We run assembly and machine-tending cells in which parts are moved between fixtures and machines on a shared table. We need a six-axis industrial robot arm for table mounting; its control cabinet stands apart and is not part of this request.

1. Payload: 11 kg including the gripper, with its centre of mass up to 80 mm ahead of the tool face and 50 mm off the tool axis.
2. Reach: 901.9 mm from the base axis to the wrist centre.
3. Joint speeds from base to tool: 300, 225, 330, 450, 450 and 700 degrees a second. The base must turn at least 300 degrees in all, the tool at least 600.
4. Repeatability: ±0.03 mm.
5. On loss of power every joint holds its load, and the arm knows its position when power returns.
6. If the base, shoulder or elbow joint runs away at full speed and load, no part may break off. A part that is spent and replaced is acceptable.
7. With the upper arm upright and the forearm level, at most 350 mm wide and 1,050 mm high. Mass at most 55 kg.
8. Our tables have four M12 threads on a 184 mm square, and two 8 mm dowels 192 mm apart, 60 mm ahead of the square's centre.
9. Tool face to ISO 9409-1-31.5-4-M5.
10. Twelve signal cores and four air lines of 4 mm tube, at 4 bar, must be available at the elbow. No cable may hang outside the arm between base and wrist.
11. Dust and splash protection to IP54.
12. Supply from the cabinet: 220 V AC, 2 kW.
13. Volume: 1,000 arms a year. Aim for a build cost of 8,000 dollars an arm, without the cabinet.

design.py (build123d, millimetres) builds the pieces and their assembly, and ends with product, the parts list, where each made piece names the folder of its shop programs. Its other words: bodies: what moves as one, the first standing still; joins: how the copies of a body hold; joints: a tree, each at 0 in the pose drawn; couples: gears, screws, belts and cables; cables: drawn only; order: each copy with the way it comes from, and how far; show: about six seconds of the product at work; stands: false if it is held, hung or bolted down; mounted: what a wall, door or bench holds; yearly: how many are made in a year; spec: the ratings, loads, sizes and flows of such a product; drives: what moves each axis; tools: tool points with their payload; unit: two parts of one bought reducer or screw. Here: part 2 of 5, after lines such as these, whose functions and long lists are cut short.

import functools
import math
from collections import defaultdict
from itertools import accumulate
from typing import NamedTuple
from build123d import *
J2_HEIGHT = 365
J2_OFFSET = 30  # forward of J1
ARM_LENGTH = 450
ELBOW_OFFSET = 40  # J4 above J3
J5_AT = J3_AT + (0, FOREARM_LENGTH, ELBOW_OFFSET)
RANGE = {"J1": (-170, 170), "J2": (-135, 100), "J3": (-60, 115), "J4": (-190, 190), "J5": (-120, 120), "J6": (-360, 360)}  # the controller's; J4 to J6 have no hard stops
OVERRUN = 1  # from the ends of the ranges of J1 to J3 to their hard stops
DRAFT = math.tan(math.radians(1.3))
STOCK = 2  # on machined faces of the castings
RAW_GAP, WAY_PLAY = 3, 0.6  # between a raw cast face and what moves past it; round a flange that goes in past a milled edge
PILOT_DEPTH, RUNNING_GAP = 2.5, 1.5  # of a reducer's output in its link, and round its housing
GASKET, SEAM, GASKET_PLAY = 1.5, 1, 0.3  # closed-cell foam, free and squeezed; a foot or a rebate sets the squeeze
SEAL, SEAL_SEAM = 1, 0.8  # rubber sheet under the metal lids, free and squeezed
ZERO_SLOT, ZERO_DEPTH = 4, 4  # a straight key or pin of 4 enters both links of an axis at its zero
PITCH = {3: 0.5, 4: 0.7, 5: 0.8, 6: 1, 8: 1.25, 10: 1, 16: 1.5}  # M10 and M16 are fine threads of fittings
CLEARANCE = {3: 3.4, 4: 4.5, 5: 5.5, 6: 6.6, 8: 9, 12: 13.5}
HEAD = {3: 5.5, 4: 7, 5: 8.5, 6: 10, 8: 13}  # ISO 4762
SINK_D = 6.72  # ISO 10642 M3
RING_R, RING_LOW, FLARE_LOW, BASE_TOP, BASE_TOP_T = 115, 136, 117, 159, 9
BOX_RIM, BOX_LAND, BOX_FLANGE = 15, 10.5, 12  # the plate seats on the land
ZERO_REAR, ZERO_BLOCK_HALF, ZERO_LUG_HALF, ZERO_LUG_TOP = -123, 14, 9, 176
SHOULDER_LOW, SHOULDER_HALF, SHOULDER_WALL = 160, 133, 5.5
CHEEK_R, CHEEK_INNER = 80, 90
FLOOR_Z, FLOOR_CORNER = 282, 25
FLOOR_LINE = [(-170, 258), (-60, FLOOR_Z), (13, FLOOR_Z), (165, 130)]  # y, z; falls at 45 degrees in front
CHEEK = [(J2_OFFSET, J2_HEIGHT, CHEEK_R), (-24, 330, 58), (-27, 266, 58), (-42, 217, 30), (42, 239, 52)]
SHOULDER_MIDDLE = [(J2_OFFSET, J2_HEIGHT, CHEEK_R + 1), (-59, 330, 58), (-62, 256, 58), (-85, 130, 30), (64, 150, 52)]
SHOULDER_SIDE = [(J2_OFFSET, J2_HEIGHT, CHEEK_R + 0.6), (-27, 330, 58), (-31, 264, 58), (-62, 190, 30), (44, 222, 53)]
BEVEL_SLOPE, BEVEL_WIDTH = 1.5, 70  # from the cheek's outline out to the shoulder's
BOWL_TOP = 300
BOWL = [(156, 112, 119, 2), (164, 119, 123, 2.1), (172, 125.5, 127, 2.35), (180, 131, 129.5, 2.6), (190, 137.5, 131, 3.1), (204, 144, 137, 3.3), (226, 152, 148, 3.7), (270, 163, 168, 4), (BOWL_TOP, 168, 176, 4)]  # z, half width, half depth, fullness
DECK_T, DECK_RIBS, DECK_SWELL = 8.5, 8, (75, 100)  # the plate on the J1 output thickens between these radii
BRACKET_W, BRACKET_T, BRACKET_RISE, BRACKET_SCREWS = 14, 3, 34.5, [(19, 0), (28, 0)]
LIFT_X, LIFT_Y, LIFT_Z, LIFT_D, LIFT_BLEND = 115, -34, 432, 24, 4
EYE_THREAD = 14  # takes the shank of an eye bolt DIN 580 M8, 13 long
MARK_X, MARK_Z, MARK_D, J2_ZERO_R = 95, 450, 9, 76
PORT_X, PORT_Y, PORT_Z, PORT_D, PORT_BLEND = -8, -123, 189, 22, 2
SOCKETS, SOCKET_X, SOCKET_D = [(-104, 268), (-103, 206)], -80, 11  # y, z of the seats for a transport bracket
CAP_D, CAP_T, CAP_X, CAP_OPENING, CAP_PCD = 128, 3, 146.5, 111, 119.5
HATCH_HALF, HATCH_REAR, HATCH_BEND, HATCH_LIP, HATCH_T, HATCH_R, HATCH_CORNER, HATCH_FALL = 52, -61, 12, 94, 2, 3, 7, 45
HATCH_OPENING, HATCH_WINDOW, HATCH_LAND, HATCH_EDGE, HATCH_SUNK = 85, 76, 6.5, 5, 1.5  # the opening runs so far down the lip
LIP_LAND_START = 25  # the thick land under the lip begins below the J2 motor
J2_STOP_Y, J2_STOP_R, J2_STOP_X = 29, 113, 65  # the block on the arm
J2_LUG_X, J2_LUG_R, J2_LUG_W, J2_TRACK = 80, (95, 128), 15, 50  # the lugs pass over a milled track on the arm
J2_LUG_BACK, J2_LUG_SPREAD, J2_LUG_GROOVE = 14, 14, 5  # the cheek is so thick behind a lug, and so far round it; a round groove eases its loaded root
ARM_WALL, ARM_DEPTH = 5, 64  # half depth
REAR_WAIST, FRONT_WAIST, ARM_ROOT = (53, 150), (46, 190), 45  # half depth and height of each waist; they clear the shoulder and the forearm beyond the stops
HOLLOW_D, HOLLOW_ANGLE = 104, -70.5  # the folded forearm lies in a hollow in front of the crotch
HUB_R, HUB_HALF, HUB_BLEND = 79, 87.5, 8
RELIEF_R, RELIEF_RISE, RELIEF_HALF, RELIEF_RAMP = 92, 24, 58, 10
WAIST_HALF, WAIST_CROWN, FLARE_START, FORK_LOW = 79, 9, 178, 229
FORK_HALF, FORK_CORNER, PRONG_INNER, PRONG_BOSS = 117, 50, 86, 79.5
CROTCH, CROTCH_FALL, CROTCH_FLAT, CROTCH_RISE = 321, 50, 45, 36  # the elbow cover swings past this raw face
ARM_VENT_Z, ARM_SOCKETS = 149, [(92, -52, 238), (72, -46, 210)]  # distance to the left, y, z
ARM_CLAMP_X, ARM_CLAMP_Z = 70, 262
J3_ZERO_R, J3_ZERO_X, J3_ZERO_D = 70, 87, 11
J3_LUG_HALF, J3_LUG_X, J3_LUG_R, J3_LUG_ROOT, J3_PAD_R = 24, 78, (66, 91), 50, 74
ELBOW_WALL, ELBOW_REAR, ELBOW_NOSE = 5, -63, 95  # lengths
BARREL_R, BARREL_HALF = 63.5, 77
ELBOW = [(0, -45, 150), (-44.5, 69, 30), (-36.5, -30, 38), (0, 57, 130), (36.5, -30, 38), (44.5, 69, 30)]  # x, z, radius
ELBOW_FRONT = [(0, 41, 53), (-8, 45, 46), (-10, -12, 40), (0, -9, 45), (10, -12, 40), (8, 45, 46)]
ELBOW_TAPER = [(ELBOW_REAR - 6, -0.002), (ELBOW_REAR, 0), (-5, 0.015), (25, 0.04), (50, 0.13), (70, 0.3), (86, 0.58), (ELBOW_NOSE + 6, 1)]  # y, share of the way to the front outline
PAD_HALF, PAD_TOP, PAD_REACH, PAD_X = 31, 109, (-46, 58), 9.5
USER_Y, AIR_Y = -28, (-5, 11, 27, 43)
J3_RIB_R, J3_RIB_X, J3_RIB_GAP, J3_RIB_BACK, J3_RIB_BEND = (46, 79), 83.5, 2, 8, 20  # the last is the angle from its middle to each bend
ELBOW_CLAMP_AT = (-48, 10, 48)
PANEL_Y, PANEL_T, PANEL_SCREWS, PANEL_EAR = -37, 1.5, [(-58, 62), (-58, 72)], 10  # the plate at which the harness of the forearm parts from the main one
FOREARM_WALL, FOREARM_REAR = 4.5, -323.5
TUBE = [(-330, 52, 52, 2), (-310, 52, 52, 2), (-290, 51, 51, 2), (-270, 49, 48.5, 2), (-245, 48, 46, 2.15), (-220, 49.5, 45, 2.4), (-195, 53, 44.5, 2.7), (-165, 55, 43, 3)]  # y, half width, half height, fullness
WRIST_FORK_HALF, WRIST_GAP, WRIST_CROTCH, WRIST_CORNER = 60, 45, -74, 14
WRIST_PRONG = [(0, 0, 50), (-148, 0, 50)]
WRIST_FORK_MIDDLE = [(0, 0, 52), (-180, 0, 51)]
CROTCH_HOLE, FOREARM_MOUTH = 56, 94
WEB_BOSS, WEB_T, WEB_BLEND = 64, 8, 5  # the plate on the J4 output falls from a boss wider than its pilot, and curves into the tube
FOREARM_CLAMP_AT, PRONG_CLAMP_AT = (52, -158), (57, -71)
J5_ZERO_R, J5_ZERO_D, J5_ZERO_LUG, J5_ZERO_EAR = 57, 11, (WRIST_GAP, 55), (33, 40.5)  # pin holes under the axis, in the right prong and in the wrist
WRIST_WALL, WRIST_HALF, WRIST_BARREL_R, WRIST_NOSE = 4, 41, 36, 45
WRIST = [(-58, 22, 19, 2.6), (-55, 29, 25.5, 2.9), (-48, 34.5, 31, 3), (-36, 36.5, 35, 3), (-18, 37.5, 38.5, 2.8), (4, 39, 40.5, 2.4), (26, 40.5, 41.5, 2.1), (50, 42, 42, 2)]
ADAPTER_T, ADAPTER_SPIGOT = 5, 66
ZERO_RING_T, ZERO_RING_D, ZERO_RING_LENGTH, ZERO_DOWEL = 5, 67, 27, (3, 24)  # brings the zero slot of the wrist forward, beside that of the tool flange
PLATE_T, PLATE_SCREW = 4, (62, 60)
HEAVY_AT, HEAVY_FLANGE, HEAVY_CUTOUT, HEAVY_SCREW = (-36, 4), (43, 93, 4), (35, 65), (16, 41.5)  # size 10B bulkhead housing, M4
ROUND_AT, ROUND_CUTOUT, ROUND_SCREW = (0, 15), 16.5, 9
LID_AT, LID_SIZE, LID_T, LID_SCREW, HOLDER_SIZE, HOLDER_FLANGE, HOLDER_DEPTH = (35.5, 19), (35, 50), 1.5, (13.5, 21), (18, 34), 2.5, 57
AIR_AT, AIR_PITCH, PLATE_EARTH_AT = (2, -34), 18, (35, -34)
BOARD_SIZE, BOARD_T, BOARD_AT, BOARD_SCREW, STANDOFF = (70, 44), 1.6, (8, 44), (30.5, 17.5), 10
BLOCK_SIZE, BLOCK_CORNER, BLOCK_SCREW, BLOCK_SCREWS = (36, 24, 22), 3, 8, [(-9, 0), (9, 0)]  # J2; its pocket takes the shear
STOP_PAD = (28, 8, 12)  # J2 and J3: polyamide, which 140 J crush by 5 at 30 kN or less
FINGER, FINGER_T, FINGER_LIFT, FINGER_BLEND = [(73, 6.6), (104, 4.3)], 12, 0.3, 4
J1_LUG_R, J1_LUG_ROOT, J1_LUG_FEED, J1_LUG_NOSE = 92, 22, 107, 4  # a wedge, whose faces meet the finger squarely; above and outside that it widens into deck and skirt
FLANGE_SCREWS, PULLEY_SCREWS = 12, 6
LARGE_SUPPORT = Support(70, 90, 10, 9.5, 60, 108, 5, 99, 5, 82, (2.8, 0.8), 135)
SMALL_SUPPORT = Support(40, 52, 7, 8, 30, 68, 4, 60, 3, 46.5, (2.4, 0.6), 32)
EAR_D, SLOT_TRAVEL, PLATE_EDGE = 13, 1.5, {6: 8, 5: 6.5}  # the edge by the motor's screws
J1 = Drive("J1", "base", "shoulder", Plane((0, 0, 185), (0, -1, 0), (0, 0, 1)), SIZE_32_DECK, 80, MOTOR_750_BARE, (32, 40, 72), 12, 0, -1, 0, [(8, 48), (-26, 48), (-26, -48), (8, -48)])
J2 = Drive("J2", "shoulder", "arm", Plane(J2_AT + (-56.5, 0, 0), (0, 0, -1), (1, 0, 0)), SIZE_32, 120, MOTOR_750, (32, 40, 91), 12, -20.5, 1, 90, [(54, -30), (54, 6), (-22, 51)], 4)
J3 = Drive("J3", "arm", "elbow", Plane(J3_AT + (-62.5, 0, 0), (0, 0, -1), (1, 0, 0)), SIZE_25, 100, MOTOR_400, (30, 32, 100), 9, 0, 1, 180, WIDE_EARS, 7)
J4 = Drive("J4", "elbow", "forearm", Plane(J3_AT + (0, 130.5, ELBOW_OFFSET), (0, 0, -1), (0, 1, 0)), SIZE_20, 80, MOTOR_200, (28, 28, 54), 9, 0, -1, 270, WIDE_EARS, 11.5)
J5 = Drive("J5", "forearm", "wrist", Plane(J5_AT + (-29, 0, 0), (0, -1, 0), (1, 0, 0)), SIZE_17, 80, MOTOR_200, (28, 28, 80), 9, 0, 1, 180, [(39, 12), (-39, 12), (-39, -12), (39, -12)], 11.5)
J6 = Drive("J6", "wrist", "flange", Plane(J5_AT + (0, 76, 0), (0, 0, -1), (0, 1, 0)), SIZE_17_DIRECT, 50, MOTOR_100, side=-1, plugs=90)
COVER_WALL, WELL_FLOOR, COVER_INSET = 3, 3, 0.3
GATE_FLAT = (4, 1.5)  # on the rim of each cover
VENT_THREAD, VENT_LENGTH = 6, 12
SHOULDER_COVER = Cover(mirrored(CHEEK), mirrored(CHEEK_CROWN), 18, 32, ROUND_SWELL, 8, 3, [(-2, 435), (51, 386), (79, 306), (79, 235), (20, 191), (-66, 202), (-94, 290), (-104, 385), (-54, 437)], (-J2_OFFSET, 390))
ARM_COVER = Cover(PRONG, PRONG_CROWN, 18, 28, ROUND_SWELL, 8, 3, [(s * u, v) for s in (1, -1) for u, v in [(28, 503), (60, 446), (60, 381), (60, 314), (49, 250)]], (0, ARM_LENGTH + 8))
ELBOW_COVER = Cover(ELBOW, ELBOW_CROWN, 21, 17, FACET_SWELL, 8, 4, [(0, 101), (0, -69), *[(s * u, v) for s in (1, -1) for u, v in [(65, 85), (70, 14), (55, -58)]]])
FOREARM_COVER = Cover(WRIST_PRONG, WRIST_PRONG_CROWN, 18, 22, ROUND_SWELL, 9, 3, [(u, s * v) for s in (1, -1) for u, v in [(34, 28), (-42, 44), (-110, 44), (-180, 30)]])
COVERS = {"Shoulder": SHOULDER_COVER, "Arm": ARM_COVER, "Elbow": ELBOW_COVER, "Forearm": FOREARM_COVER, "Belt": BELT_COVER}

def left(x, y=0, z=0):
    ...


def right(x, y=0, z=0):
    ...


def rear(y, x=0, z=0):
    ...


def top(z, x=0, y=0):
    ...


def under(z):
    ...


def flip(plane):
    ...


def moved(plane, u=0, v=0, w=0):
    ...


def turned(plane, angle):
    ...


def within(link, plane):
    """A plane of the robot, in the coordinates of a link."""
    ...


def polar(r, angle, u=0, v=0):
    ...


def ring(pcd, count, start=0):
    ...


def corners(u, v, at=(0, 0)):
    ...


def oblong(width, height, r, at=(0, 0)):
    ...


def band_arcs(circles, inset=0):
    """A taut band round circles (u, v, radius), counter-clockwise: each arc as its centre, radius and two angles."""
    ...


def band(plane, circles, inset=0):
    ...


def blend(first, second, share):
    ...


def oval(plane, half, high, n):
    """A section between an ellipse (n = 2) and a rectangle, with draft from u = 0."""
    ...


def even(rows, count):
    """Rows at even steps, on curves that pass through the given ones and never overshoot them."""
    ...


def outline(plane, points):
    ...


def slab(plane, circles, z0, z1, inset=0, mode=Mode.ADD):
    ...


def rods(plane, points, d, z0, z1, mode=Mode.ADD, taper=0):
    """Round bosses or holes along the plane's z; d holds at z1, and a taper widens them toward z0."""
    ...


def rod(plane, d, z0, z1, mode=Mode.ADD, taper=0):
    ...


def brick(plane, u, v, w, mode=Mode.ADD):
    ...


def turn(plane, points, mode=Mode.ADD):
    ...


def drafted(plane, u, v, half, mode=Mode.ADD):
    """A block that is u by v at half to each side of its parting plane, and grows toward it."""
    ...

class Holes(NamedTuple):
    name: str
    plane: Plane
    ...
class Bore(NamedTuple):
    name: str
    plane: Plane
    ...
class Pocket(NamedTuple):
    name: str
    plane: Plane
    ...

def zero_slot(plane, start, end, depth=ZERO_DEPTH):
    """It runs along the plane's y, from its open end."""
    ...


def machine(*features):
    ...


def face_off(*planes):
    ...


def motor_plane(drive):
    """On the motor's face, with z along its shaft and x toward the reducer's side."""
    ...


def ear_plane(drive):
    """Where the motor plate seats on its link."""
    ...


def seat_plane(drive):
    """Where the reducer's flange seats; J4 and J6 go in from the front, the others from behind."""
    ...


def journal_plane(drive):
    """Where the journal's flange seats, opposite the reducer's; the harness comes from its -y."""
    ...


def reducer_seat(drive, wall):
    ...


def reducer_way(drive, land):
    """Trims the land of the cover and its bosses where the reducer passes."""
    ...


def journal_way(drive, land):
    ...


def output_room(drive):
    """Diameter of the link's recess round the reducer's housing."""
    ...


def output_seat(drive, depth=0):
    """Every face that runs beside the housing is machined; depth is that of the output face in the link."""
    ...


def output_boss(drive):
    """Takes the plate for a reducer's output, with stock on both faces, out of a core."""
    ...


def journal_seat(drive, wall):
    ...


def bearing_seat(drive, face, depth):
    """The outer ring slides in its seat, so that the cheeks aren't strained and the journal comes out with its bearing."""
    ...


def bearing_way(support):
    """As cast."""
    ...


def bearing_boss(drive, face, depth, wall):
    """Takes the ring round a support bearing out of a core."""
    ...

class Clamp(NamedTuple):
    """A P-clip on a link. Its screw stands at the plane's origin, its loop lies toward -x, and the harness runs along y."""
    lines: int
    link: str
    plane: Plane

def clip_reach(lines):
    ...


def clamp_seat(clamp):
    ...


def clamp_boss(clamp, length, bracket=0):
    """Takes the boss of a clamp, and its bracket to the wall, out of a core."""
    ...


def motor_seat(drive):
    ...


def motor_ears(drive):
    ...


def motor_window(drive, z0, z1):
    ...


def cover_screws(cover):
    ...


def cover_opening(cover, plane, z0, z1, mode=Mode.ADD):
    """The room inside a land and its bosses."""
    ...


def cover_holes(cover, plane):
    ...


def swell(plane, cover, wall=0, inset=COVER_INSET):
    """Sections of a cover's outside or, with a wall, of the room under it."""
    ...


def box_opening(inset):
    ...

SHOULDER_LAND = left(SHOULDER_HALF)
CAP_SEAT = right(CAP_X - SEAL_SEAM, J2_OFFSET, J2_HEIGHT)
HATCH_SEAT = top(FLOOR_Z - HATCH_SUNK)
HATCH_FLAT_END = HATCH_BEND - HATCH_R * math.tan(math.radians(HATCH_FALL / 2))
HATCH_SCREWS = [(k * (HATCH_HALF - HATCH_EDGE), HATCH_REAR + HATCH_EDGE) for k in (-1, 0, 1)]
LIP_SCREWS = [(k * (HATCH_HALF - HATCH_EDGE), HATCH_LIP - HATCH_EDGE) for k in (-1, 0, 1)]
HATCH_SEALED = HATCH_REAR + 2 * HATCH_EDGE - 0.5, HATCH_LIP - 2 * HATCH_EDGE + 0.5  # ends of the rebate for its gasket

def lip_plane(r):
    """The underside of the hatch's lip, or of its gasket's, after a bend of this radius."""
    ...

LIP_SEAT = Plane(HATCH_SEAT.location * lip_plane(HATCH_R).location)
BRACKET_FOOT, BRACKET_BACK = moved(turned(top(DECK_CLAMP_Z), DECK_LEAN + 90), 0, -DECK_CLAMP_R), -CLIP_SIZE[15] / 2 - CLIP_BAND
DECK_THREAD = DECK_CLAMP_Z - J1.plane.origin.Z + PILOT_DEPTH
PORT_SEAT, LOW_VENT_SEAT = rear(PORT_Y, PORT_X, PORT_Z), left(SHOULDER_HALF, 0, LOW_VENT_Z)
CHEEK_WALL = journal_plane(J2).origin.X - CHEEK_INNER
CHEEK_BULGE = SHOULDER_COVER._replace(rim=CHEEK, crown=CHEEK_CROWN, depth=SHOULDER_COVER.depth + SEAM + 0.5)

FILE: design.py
SHOULDER_CUTS = [
    *output_seat(J1, 12),
    Holes("bracket screws", flip(BRACKET_FOOT.offset(-DECK_THREAD)), BRACKET_SCREWS, 4, DECK_THREAD, "tap", through=True),
    zero_slot(under(ZERO_LUG_TOP - 2), ZERO_REAR - 4, ZERO_REAR + 2, ZERO_LUG_TOP - SHOULDER_LOW - 2),
    zero_slot(turned(top(J2_HEIGHT + J2_ZERO_R, 0, J2_OFFSET), -90), CHEEK_INNER - 4, MARK_X - ZERO_SLOT / 2, MARK_Z - J2_HEIGHT - J2_ZERO_R),
    reducer_way(J2, SHOULDER_HALF),
    *reducer_seat(J2, CHEEK_WALL),
    Pocket("way of the motor", SHOULDER_LAND.offset(-13), oblong(J2.motor.frame + WAY_PLAY, J2.motor.frame + WAY_PLAY, PLATE_EDGE[J2.motor.screw], tuple(SHOULDER_LAND.to_local_coords(motor_plane(J2).origin))[:2]), 13),
    *motor_seat(J2),
    cover_holes(SHOULDER_COVER, SHOULDER_LAND),
    Holes("seat of the vent", LOW_VENT_SEAT, [(0, 0)], 17, 0, "spot", STOCK),
    Holes("vent", LOW_VENT_SEAT, [(0, 0)], VENT_THREAD, 14, "tap", through=True),
    Holes("seats for a transport bracket", left(-SOCKET_X), [(-y, z) for y, z in SOCKETS], SOCKET_D, 0, "spot", 36),
    Holes("threads for a transport bracket", left(-SOCKET_X), [(-y, z) for y, z in SOCKETS], 6, 8, "tap"),
    Bore("recess of the cap", CAP_SEAT, CAP_D + 1, 7.5, 0, CAP_OPENING),
    *journal_seat(J2, CHEEK_WALL),
    Holes("cap screws", CAP_SEAT, ring(CAP_PCD, 6), 3, 7, "tap"),
    Pocket("recess of the hatch", HATCH_SEAT, oblong(2 * HATCH_HALF + 1, 90, HATCH_CORNER, (0, HATCH_REAR + 44.5)), HATCH_T + 1),
    Pocket("rebate under the hatch", HATCH_SEAT.offset(-SEAM), oblong(2 * HATCH_HALF + 1, 80, HATCH_CORNER, (0, HATCH_SEALED[0] + 40)), SEAM),
    Holes("hatch screws", HATCH_SEAT, HATCH_SCREWS, 3, HATCH_LAND, "tap", through=True),
    Pocket("recess of the lip", LIP_SEAT, oblong(2 * HATCH_HALF + 1, 110, HATCH_CORNER, (0, HATCH_LIP - 54.5)), HATCH_T),
    Pocket("rebate under the lip", LIP_SEAT.offset(-SEAM), oblong(2 * HATCH_HALF + 1, 100, HATCH_CORNER, (0, HATCH_SEALED[1] - 50)), SEAM),
    Holes("lip screws", LIP_SEAT, LIP_SCREWS, 3, HATCH_LAND, "tap", through=True),
    Holes("lifting bosses", top(LIFT_Z), [(-LIFT_X, LIFT_Y), (LIFT_X, LIFT_Y)], LIFT_D - 4, 0, "spot", 2),
    Holes("threads for eye bolts", top(LIFT_Z), [(-LIFT_X, LIFT_Y), (LIFT_X, LIFT_Y)], 8, EYE_THREAD, "tap"),
    Holes("seat of the plug", PORT_SEAT, [(0, 0)], PORT_D - 6, 0, "spot", 2),
    Holes("purge port", PORT_SEAT, [(0, 0)], 10, 10, "tap"),
]


@functools.cache
def shoulder_body(wall=0):
    """The shoulder before the gap is cut, or the room inside its wall."""
    with BuildPart() as body:
        loft([band(right(x), circles, wall) for x, circles in ((-SHOULDER_HALF - 3, SHOULDER_SIDE), (0, SHOULDER_MIDDLE), (SHOULDER_HALF + 3, SHOULDER_SIDE))])
        loft([band(right(way * (SHOULDER_HALF - w)), CHEEK, wall * math.hypot(1, BEVEL_SLOPE) - w * BEVEL_SLOPE) for way, w in ((-1, 0), (-1, BEVEL_WIDTH), (1, BEVEL_WIDTH), (1, 0))], ruled=True, mode=Mode.INTERSECT)
        with BuildPart(mode=Mode.INTERSECT):
            loft([oval(top(z), half - 1.25 * wall, deep - 1.15 * wall, n) for z, half, deep, n in even(BOWL, 16)])
            brick(Plane.XY, (-200, 200), (-200, 200), (BOWL_TOP - 1, 500))
    return body.part


def shoulder_gap(wall=0):
    """The room in which the lower arm swings."""
    (y0, z0), (y1, z1), (y2, z2), (y3, z3) = FLOOR_LINE
    line = [(y0, z0 - wall), (y1, z1 - wall), (y2 - 0.41 * wall, z2 - wall), (y3, z3 - 1.41 * wall)]
    with BuildPart() as gap:
        extrude(outline(Plane.YZ, [*line, (y3, 520), (y0, 520)]), amount=CHEEK_INNER + wall, both=True)
        fillet([e for e in gap.edges().filter_by(Axis.X) if y0 < e.center().Y < y3], 4 + wall)
        fillet([e for e in gap.edges() if abs(e.center().X) > 1 and y0 < e.center().Y < y3 and e.center().Z < FLOOR_Z + 1], FLOOR_CORNER + wall)
        rod(right(0, J2_OFFSET, J2_HEIGHT), 2 * (HUB_R + 3 + wall), -CHEEK_INNER - wall, CHEEK_INNER + wall)
    return gap.part


def j2_lug_face(way):
    """The seat of the pad that the arm's block meets at one end of its range; x runs along the radius."""
    plane = turned(right(J2_LUG_X, J2_OFFSET, J2_HEIGHT), RANGE["J2"][way > 0] + way * OVERRUN)
    return Plane(plane.from_local_coords((J2_STOP_Y - way * (BLOCK_SIZE[1] / 2 + STOP_PAD[2]), J2_STOP_R, 0)), plane.y_dir * way, plane.x_dir * way)


def j2_lugs():
    """Two lugs inside the right cheek."""
    (near, far), high = (r - J2_STOP_R for r in J2_LUG_R), CHEEK_INNER - J2_LUG_X
    for way in (1, -1):
        face = j2_lug_face(way)
        side = Plane(face.from_local_coords((near, 0, 0)), face.y_dir, face.x_dir)
        extrude(outline(side, [(0, 0), (0, -J2_LUG_W), (high + 4, -J2_LUG_W - high - 4), (high + 4, 0)]), amount=far - near, dir=side.z_dir)
        r = J2_LUG_GROOVE
        groove = Solid.make_cylinder(r, far - near, moved(side, high - 2, r)).fuse(*[Solid.make_sphere(r, moved(side, high - 2, r, w)) for w in (0, far - near)])
        add(groove, mode=Mode.SUBTRACT)


def j2_lug_backs():
    """Takes the metal behind those lugs out of a core."""
    (near, far), high, spread = (r - J2_STOP_R for r in J2_LUG_R), CHEEK_INNER - J2_LUG_X, J2_LUG_SPREAD
    for way, long, shift in ((1, 30, -5), (-1, 22, 2)):
        loft([band(Plane(j2_lug_face(way).from_local_coords((0, high + x, 0)), j2_lug_face(way).x_dir, (-1, 0, 0)), oblong(far - near + 2 * grow, long + 2 * grow, grow, (0, shift)))
              for x, grow in ((-6, spread + 2), (SHOULDER_WALL - 0.5, spread + 2), (J2_LUG_BACK, 6))], ruled=True, mode=Mode.SUBTRACT)


def finger_half(r):
    (root, wide), (tip, narrow) = FINGER
    return wide + (narrow - wide) * (r - root) / (tip - root)


def j1_lug(deck):
    """Takes the lug under the deck, which meets the finger on the base, out of a core."""
    finger, level = turned(Plane.XY, RANGE["J1"][1] + OVERRUN - 90), BASE_TOP + FINGER_T
    (x0, y0), (x1, y1) = (tuple(finger.from_local_coords((r, finger_half(r) + J1_LUG_NOSE, 0)))[:2] for r in (J1_LUG_R + J1_LUG_NOSE, J1_LUG_FEED + 4))
    wedge = [(x, y, J1_LUG_NOSE) for x, y in ((x0, y0), (x1, y1), (-x1, y1), (-x0, y0))]
    loft([band(top(z), wedge, -grow) for z, grow in ((BASE_TOP + RAW_GAP, 0), (level, 0), (level + 2, 1), (level + RAW_GAP + 0.2, RAW_GAP))], ruled=True, mode=Mode.SUBTRACT)
    for r, z in ((J1_LUG_FEED, SHOULDER_LOW - 10), (J1_LUG_R - 12, level + RAW_GAP)):
        brick(Plane.XY, (-J1_LUG_ROOT, J1_LUG_ROOT), (r, 140), (z, deck + 1), Mode.SUBTRACT)


@functools.cache
def shoulder_blank():
    """The outside as the pattern has it: no gap yet, and stock on the land of the cover."""
    with BuildPart() as blank:
        add(shoulder_body())
        loft([band(SHOULDER_LAND.offset(w), SHOULDER_COVER.rim, inset) for w, inset in ((-1, 0.1), (STOCK, 0.2))])
        loft(swell(right(SHOULDER_HALF - 0.5), CHEEK_BULGE))
        rod(LOW_VENT_SEAT, 14, -12, 1.5, taper=DRAFT)
        drafted(Plane.YZ, (-200, 200), (SHOULDER_LOW - 0.5, 500), 160, Mode.INTERSECT)
    return blank.part


@functools.cache
def shoulder_skin():
    with BuildPart() as skin:
        add(shoulder_blank())
        add(shoulder_gap(), mode=Mode.SUBTRACT)
        j2_lugs()
        rods(top(LIFT_Z), [(-LIFT_X, LIFT_Y), (LIFT_X, LIFT_Y)], LIFT_D, -45, 1.5)
        fillet(skin.edges(Select.NEW).filter_by(GeomType.BSPLINE), LIFT_BLEND)
        rod(top(MARK_Z, MARK_X, J2_OFFSET), MARK_D, -8, 0)
        rod(PORT_SEAT, PORT_D, -12, 1.5)
        fillet(skin.edges(Select.NEW).filter_by(GeomType.BSPLINE), PORT_BLEND)
        slab(top(SHOULDER_LOW), oblong(2 * ZERO_LUG_HALF, 16, 3, (0, ZERO_REAR + 8)), -1.5, ZERO_LUG_TOP - SHOULDER_LOW)
    return skin.part


@functools.cache
def shoulder_core():
    j2, deck = right(0, J2_OFFSET, J2_HEIGHT), J1.plane.offset(-PILOT_DEPTH)
    seat = CHEEK_INNER + CHEEK_WALL
    with BuildPart() as core:
        add(shoulder_body(SHOULDER_WALL))
        face_off(left(SHOULDER_HALF - 11), right(SHOULDER_HALF - SHOULDER_WALL))
        cover_opening(SHOULDER_COVER, SHOULDER_LAND, -11.5, STOCK + 1)
        slab(SHOULDER_LAND, SHOULDER_COVER.rim, -16, -11, SHOULDER_COVER.land)
        loft(swell(right(SHOULDER_HALF - 0.5), CHEEK_BULGE, SHOULDER_WALL, 1.5))
        slab(right(SHOULDER_HALF), CHEEK, -12, 0, SHOULDER_WALL + 3)
        add(shoulder_gap(SHOULDER_WALL), mode=Mode.SUBTRACT)
        rod(j2, J2.reducer.od, -seat - STOCK, -CHEEK_INNER, Mode.SUBTRACT)
        rod(j2, LARGE_SUPPORT.flange_d, CHEEK_INNER, seat + STOCK, Mode.SUBTRACT)
        rod(CAP_SEAT, CAP_D + 5, -10, 10, Mode.SUBTRACT)
        brick(HATCH_SEAT, (-HATCH_HALF - 1, HATCH_HALF + 1), (HATCH_REAR - 2, HATCH_SEALED[0] + 1), (-HATCH_LAND, 0), Mode.SUBTRACT)
        brick(LIP_SEAT, (-HATCH_HALF - 2, HATCH_HALF + 2), (LIP_LAND_START, HATCH_LIP + 4), (-HATCH_LAND, 0), Mode.SUBTRACT)
        brick(deck, (-150, 150), (-150, 150), (0, DECK_T), Mode.SUBTRACT)
        turn(J1.plane, [(0, 0), (DECK_SWELL[1], 0), (DECK_SWELL[1], DECK_T - PILOT_DEPTH - 0.2), (DECK_SWELL[0], J1.reducer.plate), (0, J1.reducer.plate)], Mode.SUBTRACT)
        slab(BRACKET_FOOT, oblong(46, BRACKET_W - 4, 4, (10, -1)), -8, 0, mode=Mode.SUBTRACT)
        with BuildPart(mode=Mode.SUBTRACT):
            for k in range(DECK_RIBS // 2):
                brick(turned(deck, 360 * (k + 0.5) / DECK_RIBS), (-170, 170), (-3, 3), (BASE_TOP + FINGER_T + RAW_GAP - deck.origin.Z, 1))
            rod(deck, output_room(J1) - 2 * STOCK, -10, 1, Mode.SUBTRACT)
        j1_lug(deck.origin.Z)
        j2_lug_backs()
        output_boss(J1)
        motor_ears(J2)
        brick(moved(ear_plane(J2), *J2.ears[2]), (-26, 0), (-EAR_D / 2 - 1, EAR_D / 2 + 1), (-22, -4), Mode.SUBTRACT)
        rods(left(-SOCKET_X), [(-y, z) for y, z in SOCKETS], SOCKET_D + 8, -15, 28, Mode.SUBTRACT)
        motor_window(J2, 1.5, 10)
        rod(j2, J2.reducer.body - 2 * STOCK, -seat - 4, -CHEEK_INNER + 3)
        rod(j2, LARGE_SUPPORT.od - 2 * STOCK, CHEEK_INNER - 3, seat + 4)
        rod(CAP_SEAT, CAP_OPENING, -12, 8)
        rod(Plane.XY, HATCH_OPENING, 228, FLOOR_Z + 3)
        slab(LIP_SEAT, oblong(HATCH_OPENING - 1, HATCH_WINDOW + 6, 8, (0, HATCH_WINDOW / 2 - 3)), -12, 4)
    return core.part


def make_shoulder():
    with BuildPart() as shoulder:
        add(shoulder_skin())
        add(shoulder_core(), mode=Mode.SUBTRACT)
        face_off(under(SHOULDER_LOW), SHOULDER_LAND)
        machine(*SHOULDER_CUTS)
    return shoulder.part


# ================================================================ lower arm
ARM_LANDS = [left(FORK_HALF), right(FORK_HALF)]
J2_STOP = Plane((J2_STOP_X, J2_STOP_Y, J2_STOP_R), (0, 0, 1), (1, 0, 0))
ARM_VENT_SEAT, ARM_SOCKET_SEATS = left(WAIST_HALF - 1, 0, ARM_VENT_Z), [left(*at) for at in ARM_SOCKETS]
ARM_CLAMP = Clamp(13, "arm", turned(right(ARM_CLAMP_X, -clip_reach(13), ARM_CLAMP_Z), 180))
PRONG_WALL = journal_plane(J3).origin.X - PRONG_BOSS
HUB_BOSS = 20

ARM_CUTS = [
    Bore("left end of the hub", left(HUB_HALF), 2 * HUB_R + 6, 4, 0, 2 * (HUB_R - 6)),
    Bore("right end of the hub", right(HUB_HALF), 2 * HUB_R + 6, 4, 0, bearing_way(LARGE_SUPPORT)),
    *output_seat(J2),
    *bearing_seat(J2, HUB_HALF, HUB_BOSS),
    reducer_way(J3, FORK_HALF),
    *reducer_seat(J3, PRONG_WALL),
    journal_way(J3, FORK_HALF),
    *journal_seat(J3, PRONG_WALL),
    *motor_seat(J3),
    *[cover_holes(ARM_COVER, land) for land in ARM_LANDS],
    *clamp_seat(ARM_CLAMP),
    zero_slot(right(HUB_HALF - ZERO_DEPTH), HUB_R + 10, J2_ZERO_R),
    Holes("zero pin of J3", left(J3_ZERO_X + J3_ZERO_D / 2, J3_ZERO_R, ARM_LENGTH), [(0, 0)], ZERO_SLOT, J3_ZERO_D + 0.5, "ream", 1, through=True),
    Pocket("track of the lugs", right(J2_LUG_X - RAW_GAP, 0, J2_STOP_R), oblong(160, J2_TRACK, 1), RAW_GAP),
    Pocket("seat of the stop", J2_STOP, oblong(*BLOCK_SIZE[:2], BLOCK_CORNER), J2_LUG_X - RAW_GAP - J2_STOP_X),
    Holes("stop block screws", J2_STOP, BLOCK_SCREWS, BLOCK_SCREW, 19, "tap"),
    Holes("seat of the vent", ARM_VENT_SEAT, [(0, 0)], 14, 0, "spot", 2),
    Holes("vent", ARM_VENT_SEAT, [(0, 0)], VENT_THREAD, VENT_LENGTH, "tap"),
    *[Holes("seat for a transport bracket", seat, [(0, 0)], SOCKET_D, 0, "spot", FORK_HALF + 1 + seat.origin.X if seat.origin.Z > FORK_LOW else 12) for seat in ARM_SOCKET_SEATS],
    *[Holes("thread for a transport bracket", seat, [(0, 0)], 6, 8, "tap") for seat in ARM_SOCKET_SEATS],
]


def arm_section(y, fall, wall):
    """The arm's outline from behind, at the depth y, where its edges have fallen away by this share."""
    lean = DRAFT * abs(y)
    waist, start = WAIST_HALF - WAIST_CROWN * (y / ARM_DEPTH) ** 2 - lean - wall, FLARE_START + 36 * fall + 0.3 * wall
    outer = FORK_HALF - 11 if wall else FORK_HALF + 3 - lean
    low = FORK_LOW + FORK_CORNER * fall + lean + (0 if wall else 0.5)
    inner, crotch = PRONG_INNER + lean + wall, CROTCH - CROTCH_FALL * fall - lean - wall
    flat, rise, end = CROTCH_FLAT + 10 * fall, CROTCH_RISE + wall, ARM_LENGTH + 70
    flare = [(waist, start), (waist, start + 32 - 14 * fall), (outer - 27 + 0.9 * wall, low - 8 - 17 * fall + wall), (outer, low + wall * (0.2 - fall))]
    bend = [(inner, crotch + rise), (inner, crotch + 0.4 * rise), (flat + 0.6 * (inner - flat), crotch), (flat, crotch)]
    hub, foot = math.sqrt((HUB_R - 1.2 * wall) ** 2 - y * y), waist + HUB_BLEND - wall / 2
    cove = [(foot, hub - 0.7), (waist, hub + 1.2), (waist, hub + HUB_BLEND + 2)]
    edges = [Edge.make_line((-foot, 0), (foot, 0)), Edge.make_line((-flat, crotch), (flat, crotch))]
    for s in (1, -1):
        edges += [Edge.make_bezier(*[(s * x, z) for x, z in curve]) for curve in (cove, flare, bend)]
        edges += [Edge.make_line((s * a[0], a[1]), (s * b[0], b[1])) for a, b in (((foot, 0), cove[0]), (cove[2], flare[0]), (flare[3], (outer, end)), ((outer, end), (inner, end)), ((inner, end), bend[0]))]
    return rear(y) * Face(Wire(edges))


def arm_side(wall):
    """The arm's outline from the side."""
    depth, fork = ARM_DEPTH - wall - 0.01, FORK_LOW + FORK_CORNER
    edges = [Edge.make_three_point_arc((depth, ARM_LENGTH), (0, ARM_LENGTH + depth), (-depth, ARM_LENGTH)), Edge.make_line((-depth, -5), (depth, -5))]
    for s, (half, z) in ((-1, REAR_WAIST), (1, FRONT_WAIST)):
        waist, third = half - wall, (fork - z) / 3
        edges += [Edge.make_line((s * y, z0), (s * y, z1)) for y, z0, z1 in ((depth, fork, ARM_LENGTH), (depth, -5, ARM_ROOT))]
        edges += [Edge.make_bezier(*[(s * y, v) for y, v in curve]) for curve in ([(depth, fork), (depth, fork - third), (waist, z + third), (waist, z)], [(waist, z), (waist, ARM_ROOT + 2.5 * (depth - waist)), (depth, ARM_ROOT)])]
    return Plane.YZ * Face(Wire(edges))


def arm_beam(wall=0):
    """Waist and fork, or the room inside their wall."""
    angles, depth = (0, 13, 26, 39, 52, 65, 78), ARM_DEPTH - wall
    flat = depth - (FORK_CORNER - wall) * math.sin(math.radians(angles[-1]))
    sections = [(0, 0), *[(flat + polar(FORK_CORNER - wall, a)[1], 1 - polar(1, a)[0]) for a in angles]]
    with BuildPart() as beam:
        loft([arm_section(y, fall, wall) for y, fall in sections])
        mirror(about=Plane.XZ)
        extrude(arm_side(wall).translate((-150, 0, 0)), amount=300, dir=(1, 0, 0), mode=Mode.INTERSECT)
        folded = Plane((0, *polar(ELBOW_OFFSET, HOLLOW_ANGLE + 90, 0, ARM_LENGTH)), (0, *polar(1, HOLLOW_ANGLE + 90)), (0, *polar(1, HOLLOW_ANGLE)))
        rod(folded, HOLLOW_D + 2 * wall, 100, 300, Mode.SUBTRACT)
    return beam.part


def arm_hub(wall, half):
    """The barrel round J2, relieved underneath between two rims."""
    r, ramp = RELIEF_R - wall, RELIEF_HALF + RELIEF_RAMP
    with BuildPart() as hub:
        rod(Plane.YZ, 2 * (HUB_R - wall), -half, half)
        turn(right(0, 0, RELIEF_RISE), [(0, -100), (r + 13, -100), (r + 13, -ramp - 2), (r, -RELIEF_HALF), (r, RELIEF_HALF), (r + 13, ramp + 2), (r + 13, 100), (0, 100)], Mode.INTERSECT)
    return hub.part


@functools.cache
def arm_skin():
    """The casting's outside, with stock; it parts at y = 0."""
    with BuildPart() as hub:
        add(arm_hub(0, HUB_HALF + 5))
        drafted(Plane.XZ, (-HUB_HALF - 1.5, HUB_HALF + 1.5), (-100, 100), HUB_R + 1, Mode.INTERSECT)
    with BuildPart() as bosses:
        rod(right(0, 0, ARM_LENGTH), 2 * ARM_DEPTH - 3, -PRONG_INNER - 4, PRONG_INNER + 4)
        extrude(outline(Plane.XY, [(s * (PRONG_BOSS + DRAFT * abs(y)), s * y) for s in (1, -1) for y in (-70, 0, 70)]), amount=600, dir=(0, 0, 1), mode=Mode.SUBTRACT)
    with BuildPart() as skin:
        add(arm_beam())
        add(hub.part)
        add(bosses.part)
        drafted(Plane.XZ, (J3_LUG_X + 0.3, PRONG_INNER + 3), (ARM_LENGTH - J3_LUG_R[1], ARM_LENGTH - J3_LUG_R[0]), J3_LUG_HALF)
        drafted(Plane.XZ, (PRONG_BOSS + 1, PRONG_INNER + 2), (ARM_LENGTH - J3_LUG_R[0] - 2, ARM_LENGTH - J3_LUG_ROOT), J3_LUG_HALF)
        rod(flip(rear(J3_ZERO_R, -J3_ZERO_X, ARM_LENGTH)), J3_ZERO_D, -10, J3_ZERO_D / 2, taper=DRAFT)
    return skin.part


@functools.cache
def arm_core():
    j3, seat, output = right(0, 0, ARM_LENGTH), PRONG_BOSS + PRONG_WALL, within("arm", J2.plane)
    with BuildPart() as core:
        add(arm_beam(ARM_WALL))
        add(arm_hub(ARM_WALL + 1, HUB_HALF - 6))
        for land in ARM_LANDS:
            cover_opening(ARM_COVER, land, -11.5, 4)
        rod(output, 2 * HUB_R - 2, -36, J2.reducer.plate - 3, Mode.SUBTRACT)
        with BuildPart():
            add(arm_hub(ARM_WALL + 1, HUB_HALF + 4))
            brick(output, (-100, 100), (-100, 100), (-50, -PILOT_DEPTH), Mode.INTERSECT)
        output_boss(J2)
        bearing_boss(J2, HUB_HALF, HUB_BOSS, 6)
        brick(within("arm", ear_plane(J3)), (-60, 40), (-70, 70), (-10, -4), Mode.SUBTRACT)
        motor_ears(J3)
        motor_window(J3, -13, 2)
        loft([band(J2_STOP.offset(w), oblong(BLOCK_SIZE[0] + 2 * grow, 50 + 2 * grow, grow, (0, -13))) for w, grow in ((-7, 5), (9.5, 22))], mode=Mode.SUBTRACT)
        brick(J2_STOP, (-30, 30), (0, 60), (6, 13), Mode.SUBTRACT)
        slab(J2_STOP, [(u, v, BLOCK_SCREW) for u, v in BLOCK_SCREWS], -27, 0, mode=Mode.SUBTRACT)
        clamp_boss(ARM_CLAMP, 13, ARM_DEPTH)
        rod(ARM_VENT_SEAT, 16, -8, 0, Mode.SUBTRACT)
        for socket_seat in ARM_SOCKET_SEATS:
            rod(socket_seat, SOCKET_D + 8, -15, 12, Mode.SUBTRACT)
        rod(j3, J3.reducer.body - 2 * STOCK, -seat - 6, -PRONG_BOSS + 2)
        rod(j3, LARGE_SUPPORT.od - 2 * STOCK, PRONG_BOSS - 2, seat + 6)
        for side in (left, right):
            rod(side(seat, 0, ARM_LENGTH), J3.reducer.od + 1.6, STOCK, FORK_HALF - 11 - seat)
    return core.part


def make_lower_arm():
    with BuildPart() as arm:
        add(arm_skin())
        add(arm_core(), mode=Mode.SUBTRACT)
        face_off(*ARM_LANDS)
        machine(*ARM_CUTS)
    return arm.part


# ================================================================ elbow housing
ELBOW_LAND, ELBOW_FACE, PAD_FACE = rear(ELBOW_REAR), within("elbow", seat_plane(J4)), top(PAD_TOP, PAD_X)
NOSE_WALL, BARREL_BOSS = 8, 19
ELBOW_CLAMP = Clamp(11, "elbow", Plane(ELBOW_CLAMP_AT, (-1, 0, 0), (0, -1, 0)))
PANEL_SEAT = rear(PANEL_Y)
ELBOW_CUTS = [
    Bore("left face of the barrel", left(BARREL_HALF), 2 * J3_ZERO_R + J3_ZERO_D + 2, 2, 0, output_room(J3) - 2 * STOCK),
    Bore("right face of the barrel", right(BARREL_HALF), 2 * (BARREL_R + J3_RIB_GAP), J3_RIB_X - BARREL_HALF + 0.5, 0, bearing_way(LARGE_SUPPORT)),
    *output_seat(J3, BARREL_HALF + J3.plane.origin.X),
    *bearing_seat(J3, BARREL_HALF, BARREL_BOSS),
    *reducer_seat(J4, NOSE_WALL)[1:],
    *motor_seat(J4),
    cover_holes(ELBOW_COVER, ELBOW_LAND),
    *clamp_seat(ELBOW_CLAMP),
    Holes("coupling plate seats", PANEL_SEAT, PANEL_SCREWS, PANEL_EAR + 2, 0, "spot", STOCK),
    Holes("coupling plate screws", PANEL_SEAT, PANEL_SCREWS, 4, PANEL_EAR, "tap", through=True),
    Holes("zero pin of J3", left(BARREL_HALF, J3_ZERO_R), [(0, 0)], ZERO_SLOT, 6, "ream"),
    zero_slot(turned(ELBOW_FACE.offset(-ZERO_DEPTH), 90), 62, FOREARM_MOUTH / 2 + 3),
    Holes("user connector", PAD_FACE, [(0, USER_Y)], 16, 14, "tap"),
    Holes("air ports", PAD_FACE, [(0, y) for y in AIR_Y], 10, 14, "tap"),
]


def elbow_sections(wall=0):
    return [band(rear(y), blend(ELBOW, ELBOW_FRONT, share), wall * (1 + 0.25 * share)) for y, share in even(ELBOW_TAPER, 12)]


def j3_rib(x, grow):
    """The lug on the right side, whose two ends meet the pads in the fork squarely; between them it bends round the barrel."""
    face, near, far = J3_LUG_HALF + STOP_PAD[2], J3_RIB_R[0] - grow, J3_RIB_R[1] + grow
    end = [(face - grow, near), (face - grow, far), (face + J3_RIB_BACK + grow, far)]
    ends = [[turned(right(x), -limit - way * OVERRUN).from_local_coords((-way * u, -r, 0)) for u, r in end] for way, limit in zip((-1, 1), RANGE["J3"])]
    middle = turned(right(x), -sum(RANGE["J3"]) / 2)
    outer, inner = ([middle.from_local_coords((*polar(r, 90 + way * J3_RIB_BEND), 0)) for way in (-1, 1)] for r in (far, near))
    return Face(Wire.make_polygon(ends[0] + outer + ends[1][::-1] + inner[::-1]))


@functools.cache
def elbow_skin():
    """The casting's outside, with stock; it parts at x = 0."""
    with BuildPart() as skin:
        loft(elbow_sections())
        for side in (left, right):
            rod(side(BARREL_HALF), 2 * BARREL_R - 1.5, -24, 1.5, taper=DRAFT)
        drafted(Plane.YZ, PAD_REACH, (85, PAD_TOP + 1.5), PAD_HALF)
        loft([j3_rib(54, 0.6), j3_rib(J3_RIB_X, -0.1)])
        loft([band(left(BARREL_HALF + w), [(-r, 0, J3_ZERO_D / 2) for r in (J3_ZERO_R, BARREL_R - 8)], DRAFT * (w - 1.5)) for w in (-14, 1.5)])
        drafted(Plane.YZ, (ELBOW_REAR - 1, ELBOW_NOSE + 1), (-100, 130), 90, Mode.INTERSECT)
    return skin.part


@functools.cache
def elbow_core():
    output = within("elbow", J3.plane)
    with BuildPart() as core:
        loft(elbow_sections(ELBOW_WALL))
        face_off(ELBOW_LAND.offset(-11), ELBOW_FACE.offset(-NOSE_WALL))
        cover_opening(ELBOW_COVER, ELBOW_LAND, -11.5, 4)
        rod(output, J3.reducer.body + 17, -12, J3.reducer.plate - 3, Mode.SUBTRACT)
        rod(output, output_room(J3) - 2 * STOCK, -BARREL_HALF - 2.5 - output.origin.X, -PILOT_DEPTH)
        output_boss(J3)
        bearing_boss(J3, BARREL_HALF, BARREL_BOSS, 6)
        clamp_boss(ELBOW_CLAMP, 13, 30)
        rods(PANEL_SEAT, PANEL_SCREWS, PANEL_EAR + 0.5, -PANEL_EAR, 1.5, Mode.SUBTRACT)
        brick(PANEL_SEAT, (-80, PANEL_SCREWS[0][0]), (PANEL_SCREWS[0][1] - 4, PANEL_SCREWS[1][1] + 4), (1 - PANEL_EAR, -2), Mode.SUBTRACT)
        motor_ears(J4)
        for s in (1, -1):
            brick(within("elbow", ear_plane(J4)), (-20, 20), sorted((s * 35, s * 70)), (-10, -4), Mode.SUBTRACT)
        brick(top(PAD_TOP), (-PAD_HALF + 4, PAD_HALF - 4), (PAD_REACH[0] + 4, PAD_REACH[1] - 4), (-20, -8))
        rod(ELBOW_FACE, J4.reducer.body - 2 * STOCK, -NOSE_WALL - 2, 4)
    return core.part


def make_elbow_housing():
    with BuildPart() as elbow:
        add(elbow_skin())
        add(elbow_core(), mode=Mode.SUBTRACT)
        face_off(ELBOW_LAND, ELBOW_FACE, PAD_FACE)
        machine(*ELBOW_CUTS)
    return elbow.part


# ================================================================ forearm
FOREARM_LANDS = [Plane((s * WRIST_FORK_HALF, 0, 0), (0, 1, 0), (s, 0, 0)) for s in (-1, 1)]
FOREARM_FACE, CROTCH_FACE = rear(FOREARM_REAR), flip(rear(WRIST_CROTCH))
WRIST_PRONG_WALL = journal_plane(J5).origin.X - WRIST_GAP
FOREARM_CLAMP, PRONG_CLAMP = (Clamp(lines, "forearm", turned(right(*at, clip_reach(lines)), 90)) for lines, at in ((4, FOREARM_CLAMP_AT), (2, PRONG_CLAMP_AT)))
FOREARM_CUTS = [
    *output_seat(J4, J4.plane.origin.Y - J5_AT.Y - FOREARM_REAR),
    reducer_way(J5, WRIST_FORK_HALF),
    *reducer_seat(J5, WRIST_PRONG_WALL),
    *journal_seat(J5, WRIST_PRONG_WALL),
    *motor_seat(J5),
    *[cover_holes(FOREARM_COVER, land) for land in FOREARM_LANDS],
    *clamp_seat(FOREARM_CLAMP),
    *clamp_seat(PRONG_CLAMP),
    zero_slot(FOREARM_FACE.offset(-ZERO_DEPTH), 57, FOREARM_MOUTH / 2 - 1),
    Holes("zero pin of J5", right(J5_ZERO_LUG[1], 0, -J5_ZERO_R), [(0, 0)], ZERO_SLOT, J5_ZERO_LUG[1] - WRIST_GAP, "ream", 1, through=True),
    Bore("seat of the plug", CROTCH_FACE, CROTCH_HOLE, 0, -FOREARM_WALL - 1.5, CROTCH_HOLE - 2 * STOCK, fit=True),
]


def forearm_body(wall=0):
    with BuildPart() as body:
        loft([band(right(x), circles, wall) for x, circles in ((-WRIST_FORK_HALF, WRIST_PRONG), (0, WRIST_FORK_MIDDLE), (WRIST_FORK_HALF, WRIST_PRONG))], ruled=True)
        loft([oval(rear(y), half - wall, high - wall, n) for y, half, high, n in even(TUBE, 12)])
    return body.part


def j5_zero_lug(x0, x1, root):
    loft([band(right(x), [(0, -r, J5_ZERO_D / 2) for r in (root, J5_ZERO_R)], DRAFT * (x - x1)) for x in (x0, x1)])


def forearm_web(output):
    """Takes the plate on the J4 output out of a core."""
    boss, tube, high = WEB_BOSS / 2, FOREARM_MOUTH / 2 - 1, J4.reducer.plate + 1.5
    with BuildPart() as web:
        turn(output, [(0, -PILOT_DEPTH), (60, -PILOT_DEPTH), (60, 24), (tube + 3, 24), (tube - 3, WEB_T), (boss + high - WEB_T, WEB_T), (boss, high), (0, high)])
        fillet([e for e in web.edges().filter_by(GeomType.CIRCLE) if abs(output.to_local_coords(e.arc_center).Z - WEB_T) < 0.1], WEB_BLEND)
    add(web.part, mode=Mode.SUBTRACT)


def forearm_gap(wall=0):
    slab(Plane.XY, oblong(2 * (WRIST_GAP + wall), 200, WRIST_CORNER + wall, (0, WRIST_CROTCH - wall + 100)), -70, 70, mode=Mode.SUBTRACT)


@functools.cache
def forearm_blank():
    """The outside as the pattern has it, without the gap; it parts at x = 0."""
    with BuildPart() as blank:
        add(forearm_body())
        for land in FOREARM_LANDS:
            loft([band(land.offset(w), WRIST_PRONG, inset) for w, inset in ((-1, 0.1), (1.5, 0.2))])
        j5_zero_lug(J5_ZERO_LUG[0] - 2, J5_ZERO_LUG[1], WRIST_PRONG[0][2] + 2)
        drafted(Plane.YZ, (FOREARM_REAR - 1.2, 80), (-80, 80), WRIST_FORK_HALF + 4, Mode.INTERSECT)
    return blank.part


@functools.cache
def forearm_skin():
    with BuildPart() as skin:
        add(forearm_blank())
        forearm_gap()
    return skin.part


@functools.cache
def forearm_core():
    seat, output = WRIST_GAP + WRIST_PRONG_WALL, within("forearm", J4.plane)
    with BuildPart() as core:
        add(forearm_body(FOREARM_WALL))
        face_off(*[land.offset(-8.5) for land in FOREARM_LANDS], flip(output))
        rod(output, FOREARM_MOUTH - 2 * STOCK, FOREARM_REAR - output.origin.Y - 3.5, 1)
        for land in FOREARM_LANDS:
            cover_opening(FOREARM_COVER, land, -9, 2.5)
        forearm_gap(FOREARM_WALL)
        rod(Plane.YZ, J5.reducer.od, -seat - 1.5, -WRIST_GAP, Mode.SUBTRACT)
        rod(Plane.YZ, SMALL_SUPPORT.flange_d, WRIST_GAP, seat + 1.5, Mode.SUBTRACT)
        forearm_web(output)
        output_boss(J4)
        brick(within("forearm", ear_plane(J5)), (-46, 56), (-50, 50), (-9, -4), Mode.SUBTRACT)
        motor_window(J5, -10, 0)
        motor_ears(J5)
        clamp_boss(FOREARM_CLAMP, 12, 40)
        clamp_boss(PRONG_CLAMP, 22)
        rod(Plane.YZ, J5.reducer.body - 2 * STOCK, -seat - 4, -WRIST_GAP + 2)
        rod(Plane.YZ, SMALL_SUPPORT.od - 2 * STOCK, WRIST_GAP - 2, seat + 4)
        rod(CROTCH_FACE, CROTCH_HOLE - 2 * STOCK, -8, 2)
    return core.part


def make_forearm():
    with BuildPart() as forearm:
        add(forearm_skin())
        add(forearm_core(), mode=Mode.SUBTRACT)
        face_off(FOREARM_FACE, *FOREARM_LANDS)
        machine(*FOREARM_CUTS)
    return forearm.part


# ================================================================ wrist body
WRIST_FACE = within("wrist", seat_plane(J6).offset(-ADAPTER_T))
WRIST_BOSS = 14.5
J6_DOWEL, *J6_SCREWS = ring(J6.reducer.pcd, FLANGE_SCREWS, 15)
WRIST_CUTS = [
    Bore("left face of the barrel", left(WRIST_HALF), 2 * WRIST_BARREL_R + 2, 2, 0, output_room(J5) - 2 * STOCK),
    Bore("right face of the barrel", right(WRIST_HALF), 2 * WRIST_BARREL_R + 2, 2, 0, bearing_way(SMALL_SUPPORT)),
    *output_seat(J5, WRIST_HALF + J5.plane.origin.X),
    *bearing_seat(J5, WRIST_HALF, WRIST_BOSS),
    Bore("adapter pilot", WRIST_FACE, ADAPTER_SPIGOT, 0, -6, ADAPTER_SPIGOT - 2 * STOCK, fit=True),
    Holes("reducer screws", WRIST_FACE, J6_SCREWS, 3, 10, "tap"),
    Holes("dowel of the zero ring", WRIST_FACE, [J6_DOWEL], ZERO_DOWEL[0], ZERO_DOWEL[1] - ZERO_RING_T - J6.reducer.flange - ADAPTER_T, "ream"),
    Holes("zero pin of J5", right(J5_ZERO_EAR[1], 0, -J5_ZERO_R), [(0, 0)], ZERO_SLOT, J5_ZERO_EAR[1] - J5_ZERO_EAR[0], "ream", 1, through=True),
]


@functools.cache
def wrist_skin():
    """The casting's outside, with stock; it parts at x = 0."""
    with BuildPart() as skin:
        loft([oval(rear(y), half, high, n) for y, half, high, n in even(WRIST, 16)])
        for side in (left, right):
            rod(side(WRIST_HALF), 2 * WRIST_BARREL_R - 1, -22, 1.5, taper=DRAFT)
        j5_zero_lug(*J5_ZERO_EAR, WRIST_BARREL_R)
        drafted(Plane.YZ, (WRIST[0][0] + 1.2, WRIST_NOSE + 1.2), (-70, 70), 44, Mode.INTERSECT)
    return skin.part


@functools.cache
def wrist_core():
    output = within("wrist", J5.plane)
    with BuildPart() as core:
        rows = [(y + WRIST_WALL * max(1 - k / 3, 0), *[size - WRIST_WALL * min(0.5 + k / 4, 1) for size in sizes], n) for k, (y, *sizes, n) in enumerate(WRIST)]
        loft([oval(rear(y), half, high, n) for y, half, high, n in even(rows, 16)])
        face_off(WRIST_FACE.offset(-13))
        rod(WRIST_FACE, ADAPTER_SPIGOT - 2 * STOCK, -15, 3.5)
        rod(output, 2 * WRIST_BARREL_R - 1.5, -14, J5.reducer.plate - 2, Mode.SUBTRACT)
        rod(output, output_room(J5) - 2 * STOCK, -WRIST_HALF - 2.5 - output.origin.X, -PILOT_DEPTH)
        output_boss(J5)
        bearing_boss(J5, WRIST_HALF, WRIST_BOSS, 4.5)
    return core.part


def make_wrist_body():
    with BuildPart() as wrist:
        add(wrist_skin())
        add(wrist_core(), mode=Mode.SUBTRACT)
        face_off(WRIST_FACE)
        machine(*WRIST_CUTS)
    return wrist.part


# ================================================================ covers and gaskets
def well_r(cover):
    return HEAD[cover.screw] / 2 + 0.7


def cover_feet(cover, z0, z1, grow=0, mode=Mode.ADD):
    """Each screw clamps through a foot, which stands in a notch of the gasket."""
    for u, v, angle in cover_screws(cover):
        slab(turned(top(0, u, v), angle), oblong(12, 2 * cover.screw, 1, (5, 0)), z0, z1, -grow, mode)


def cover_gate(cover):
    """The outermost place on the rim that lies furthest from the screws; x points outward."""
    spots = [(polar(r, angle, u, v), angle) for u, v, r, a, b in band_arcs(cover.rim, COVER_INSET) for angle in (0, 90, 180, 270) if (angle - a + 1e-6) % 360 <= b - a + 2e-6]
    (u, v), angle = max(spots, key=lambda spot: min(math.dist(spot[0], p[:2]) for p in cover_screws(cover)))
    return turned(top(0, u, v), angle)


@functools.cache
def cover_outside(name):
    """A cover as a solid, with its feet and its screw wells, which are open toward the rim."""
    cover, (wide, high) = COVERS[name], GATE_FLAT
    with BuildPart() as outside:
        loft(swell(Plane.XY, cover))
        with BuildPart():
            cover_feet(cover, -SEAM, 0)
            slab(Plane.XY, cover.rim, -SEAM, 0, COVER_INSET + 0.2, Mode.INTERSECT)
        brick(cover_gate(cover), (-1.5, 0.1), (-wide / 2, wide / 2), (0, high))
        for u, v, angle in cover_screws(cover):
            well = turned(top(WELL_FLOOR, u, v), angle)
            loft([band(well.offset(w), [(0, 0, well_r(cover) + DRAFT * w), (12, 0, well_r(cover) + DRAFT * w)]) for w in (0, cover.depth)], mode=Mode.SUBTRACT)
        rods(Plane.XY, [p[:2] for p in cover_screws(cover)], CLEARANCE[cover.screw], -SEAM, WELL_FLOOR + 1, Mode.SUBTRACT)
    return outside.part


@functools.cache
def cover_room(name):
    """The room under a cover, less the bosses round its wells and its vent."""
    cover = COVERS[name]
    with BuildPart() as room:
        loft(swell(Plane.XY, cover, COVER_WALL))
        for u, v, angle in cover_screws(cover):
            boss, r = turned(top(0, u, v), angle), well_r(cover) + 2.4
            loft([band(boss.offset(w), [(0, 0, r + DRAFT * w), (12, 0, r + DRAFT * w)]) for w in (-3, cover.depth)], mode=Mode.SUBTRACT)
        if cover.vent:
            ceiling, core = top(cover.depth - COVER_WALL, *cover.vent), (VENT_THREAD - PITCH[VENT_THREAD]) / 2
            turn(ceiling, [(core - 0.1, 1), (core, COVER_WALL - VENT_LENGTH), (core + 2.8, COVER_WALL - VENT_LENGTH), (core + 3, 1)], Mode.SUBTRACT)
    return room.part


def vent_hole(cover):
    return Holes("vent", top(cover.depth, *cover.vent), [(0, 0)], VENT_THREAD, VENT_LENGTH, "tap", through=True)


def moulded_cover(name, vented=False):
    with BuildPart() as shell:
        add(cover_outside(name))
        add(cover_room(name), mode=Mode.SUBTRACT)
        if vented:
            machine(vent_hole(COVERS[name]))
    return shell.part


def make_shoulder_cover():
    return moulded_cover("Shoulder", vented=True)


def make_vented_arm_cover():
    return moulded_cover("Arm", vented=True)


def make_arm_cover():
    return moulded_cover("Arm")


def make_elbow_cover():
    return moulded_cover("Elbow")


def make_forearm_cover():
    return moulded_cover("Forearm")


def make_belt_cover():
    return moulded_cover("Belt")


def cover_gasket(cover):
    """It covers the land, and runs over the bosses inside the screws and their feet."""
    with BuildPart() as gasket:
        slab(Plane.XY, cover.rim, 0, GASKET, COVER_INSET)
        cover_opening(cover, Plane.XY, 0, GASKET, Mode.SUBTRACT)
        cover_feet(cover, 0, GASKET, GASKET_PLAY, Mode.SUBTRACT)
        rods(Plane.XY, [p[:2] for p in cover_screws(cover)], cover.screw + 0.4, 0, GASKET, Mode.SUBTRACT)
    return gasket.part


def make_shoulder_gasket():
    return cover_gasket(SHOULDER_COVER)


def make_arm_gasket():
    return cover_gasket(ARM_COVER)


def make_elbow_gasket():
    return cover_gasket(ELBOW_COVER)


def make_forearm_gasket():
    return cover_gasket(FOREARM_COVER)


def make_plate_gasket():
    with BuildPart() as gasket:
        slab(Plane.XY, box_opening(BOX_LAND), 0, GASKET, GASKET_PLAY)
        slab(Plane.XY, box_opening(BOX_RIM), 0, GASKET, mode=Mode.SUBTRACT)
    return gasket.part


def make_stop_pad():
    with BuildPart() as pad:
        Box(*STOP_PAD, align=(Align.CENTER, Align.CENTER, Align.MIN))
    return pad.part


# ================================================================ sheet pieces
CAP_SINKS = Holes("countersinks", top(CAP_T), ring(CAP_PCD, 6), SINK_D, 0, "sink")
HEAVY_SCREWS, ROUND_SCREWS, LID_SCREWS = corners(*HEAVY_SCREW, HEAVY_AT), corners(ROUND_SCREW, ROUND_SCREW, ROUND_AT), corners(*LID_SCREW, LID_AT)
AIR_PORTS = corners(AIR_PITCH / 2, AIR_PITCH / 2, AIR_AT)
HOLDER_SCREWS = [(LID_AT[0] + way * LID_SCREW[0], LID_AT[1]) for way in (-1, 1)]

PLATE_THREADS = [Holes("round connector, lid and holder screws", top(PLATE_T), ROUND_SCREWS + LID_SCREWS + HOLDER_SCREWS, 3, PLATE_T, "tap", through=True),
                 Holes("heavy-duty connector and earth screws", top(PLATE_T), [*HEAVY_SCREWS, PLATE_EARTH_AT], 4, PLATE_T, "tap", through=True),
                 Holes("air ports", top(PLATE_T), AIR_PORTS, 10, PLATE_T, "tap", through=True)]
STANDOFFS = corners(*BOARD_SCREW, BOARD_AT)


def make_cheek_cap():
    with BuildPart() as cap:
        rod(Plane.XY, CAP_D, 0, CAP_T)
        rods(Plane.XY, CAP_SINKS.at, CLEARANCE[3], 0, CAP_T, Mode.SUBTRACT)
        machine(CAP_SINKS)
    return cap.part


def make_cap_gasket():
    with BuildPart() as gasket:
        rod(Plane.XY, CAP_D, 0, SEAL)
        rod(Plane.XY, CAP_OPENING, 0, SEAL, Mode.SUBTRACT)
        rods(Plane.XY, CAP_SINKS.at, CLEARANCE[3], 0, SEAL, Mode.SUBTRACT)
    return gasket.part


def hatch_sheet(r, thickness, half, ends, corner, mode=Mode.ADD):
    """An oblong, bent over the edge of the floor."""
    with BuildPart() as sheet:
        for plane, end in ((top(0, 0, HATCH_FLAT_END), ends[0] - HATCH_FLAT_END), (lip_plane(r), ends[1])):
            with BuildSketch(plane) as leaf:
                Polygon(*corners(half, abs(end) / 2, (0, end / 2)), align=None)
                fillet([v for v in leaf.vertices() if abs(v.Y) > 1], corner)
            extrude(amount=thickness, dir=plane.z_dir)
        revolve(outline(rear(HATCH_FLAT_END), corners(half, thickness / 2, (0, thickness / 2))), Axis((0, HATCH_FLAT_END, -r), (-1, 0, 0)), HATCH_FALL)
    add(sheet.part, mode=mode)
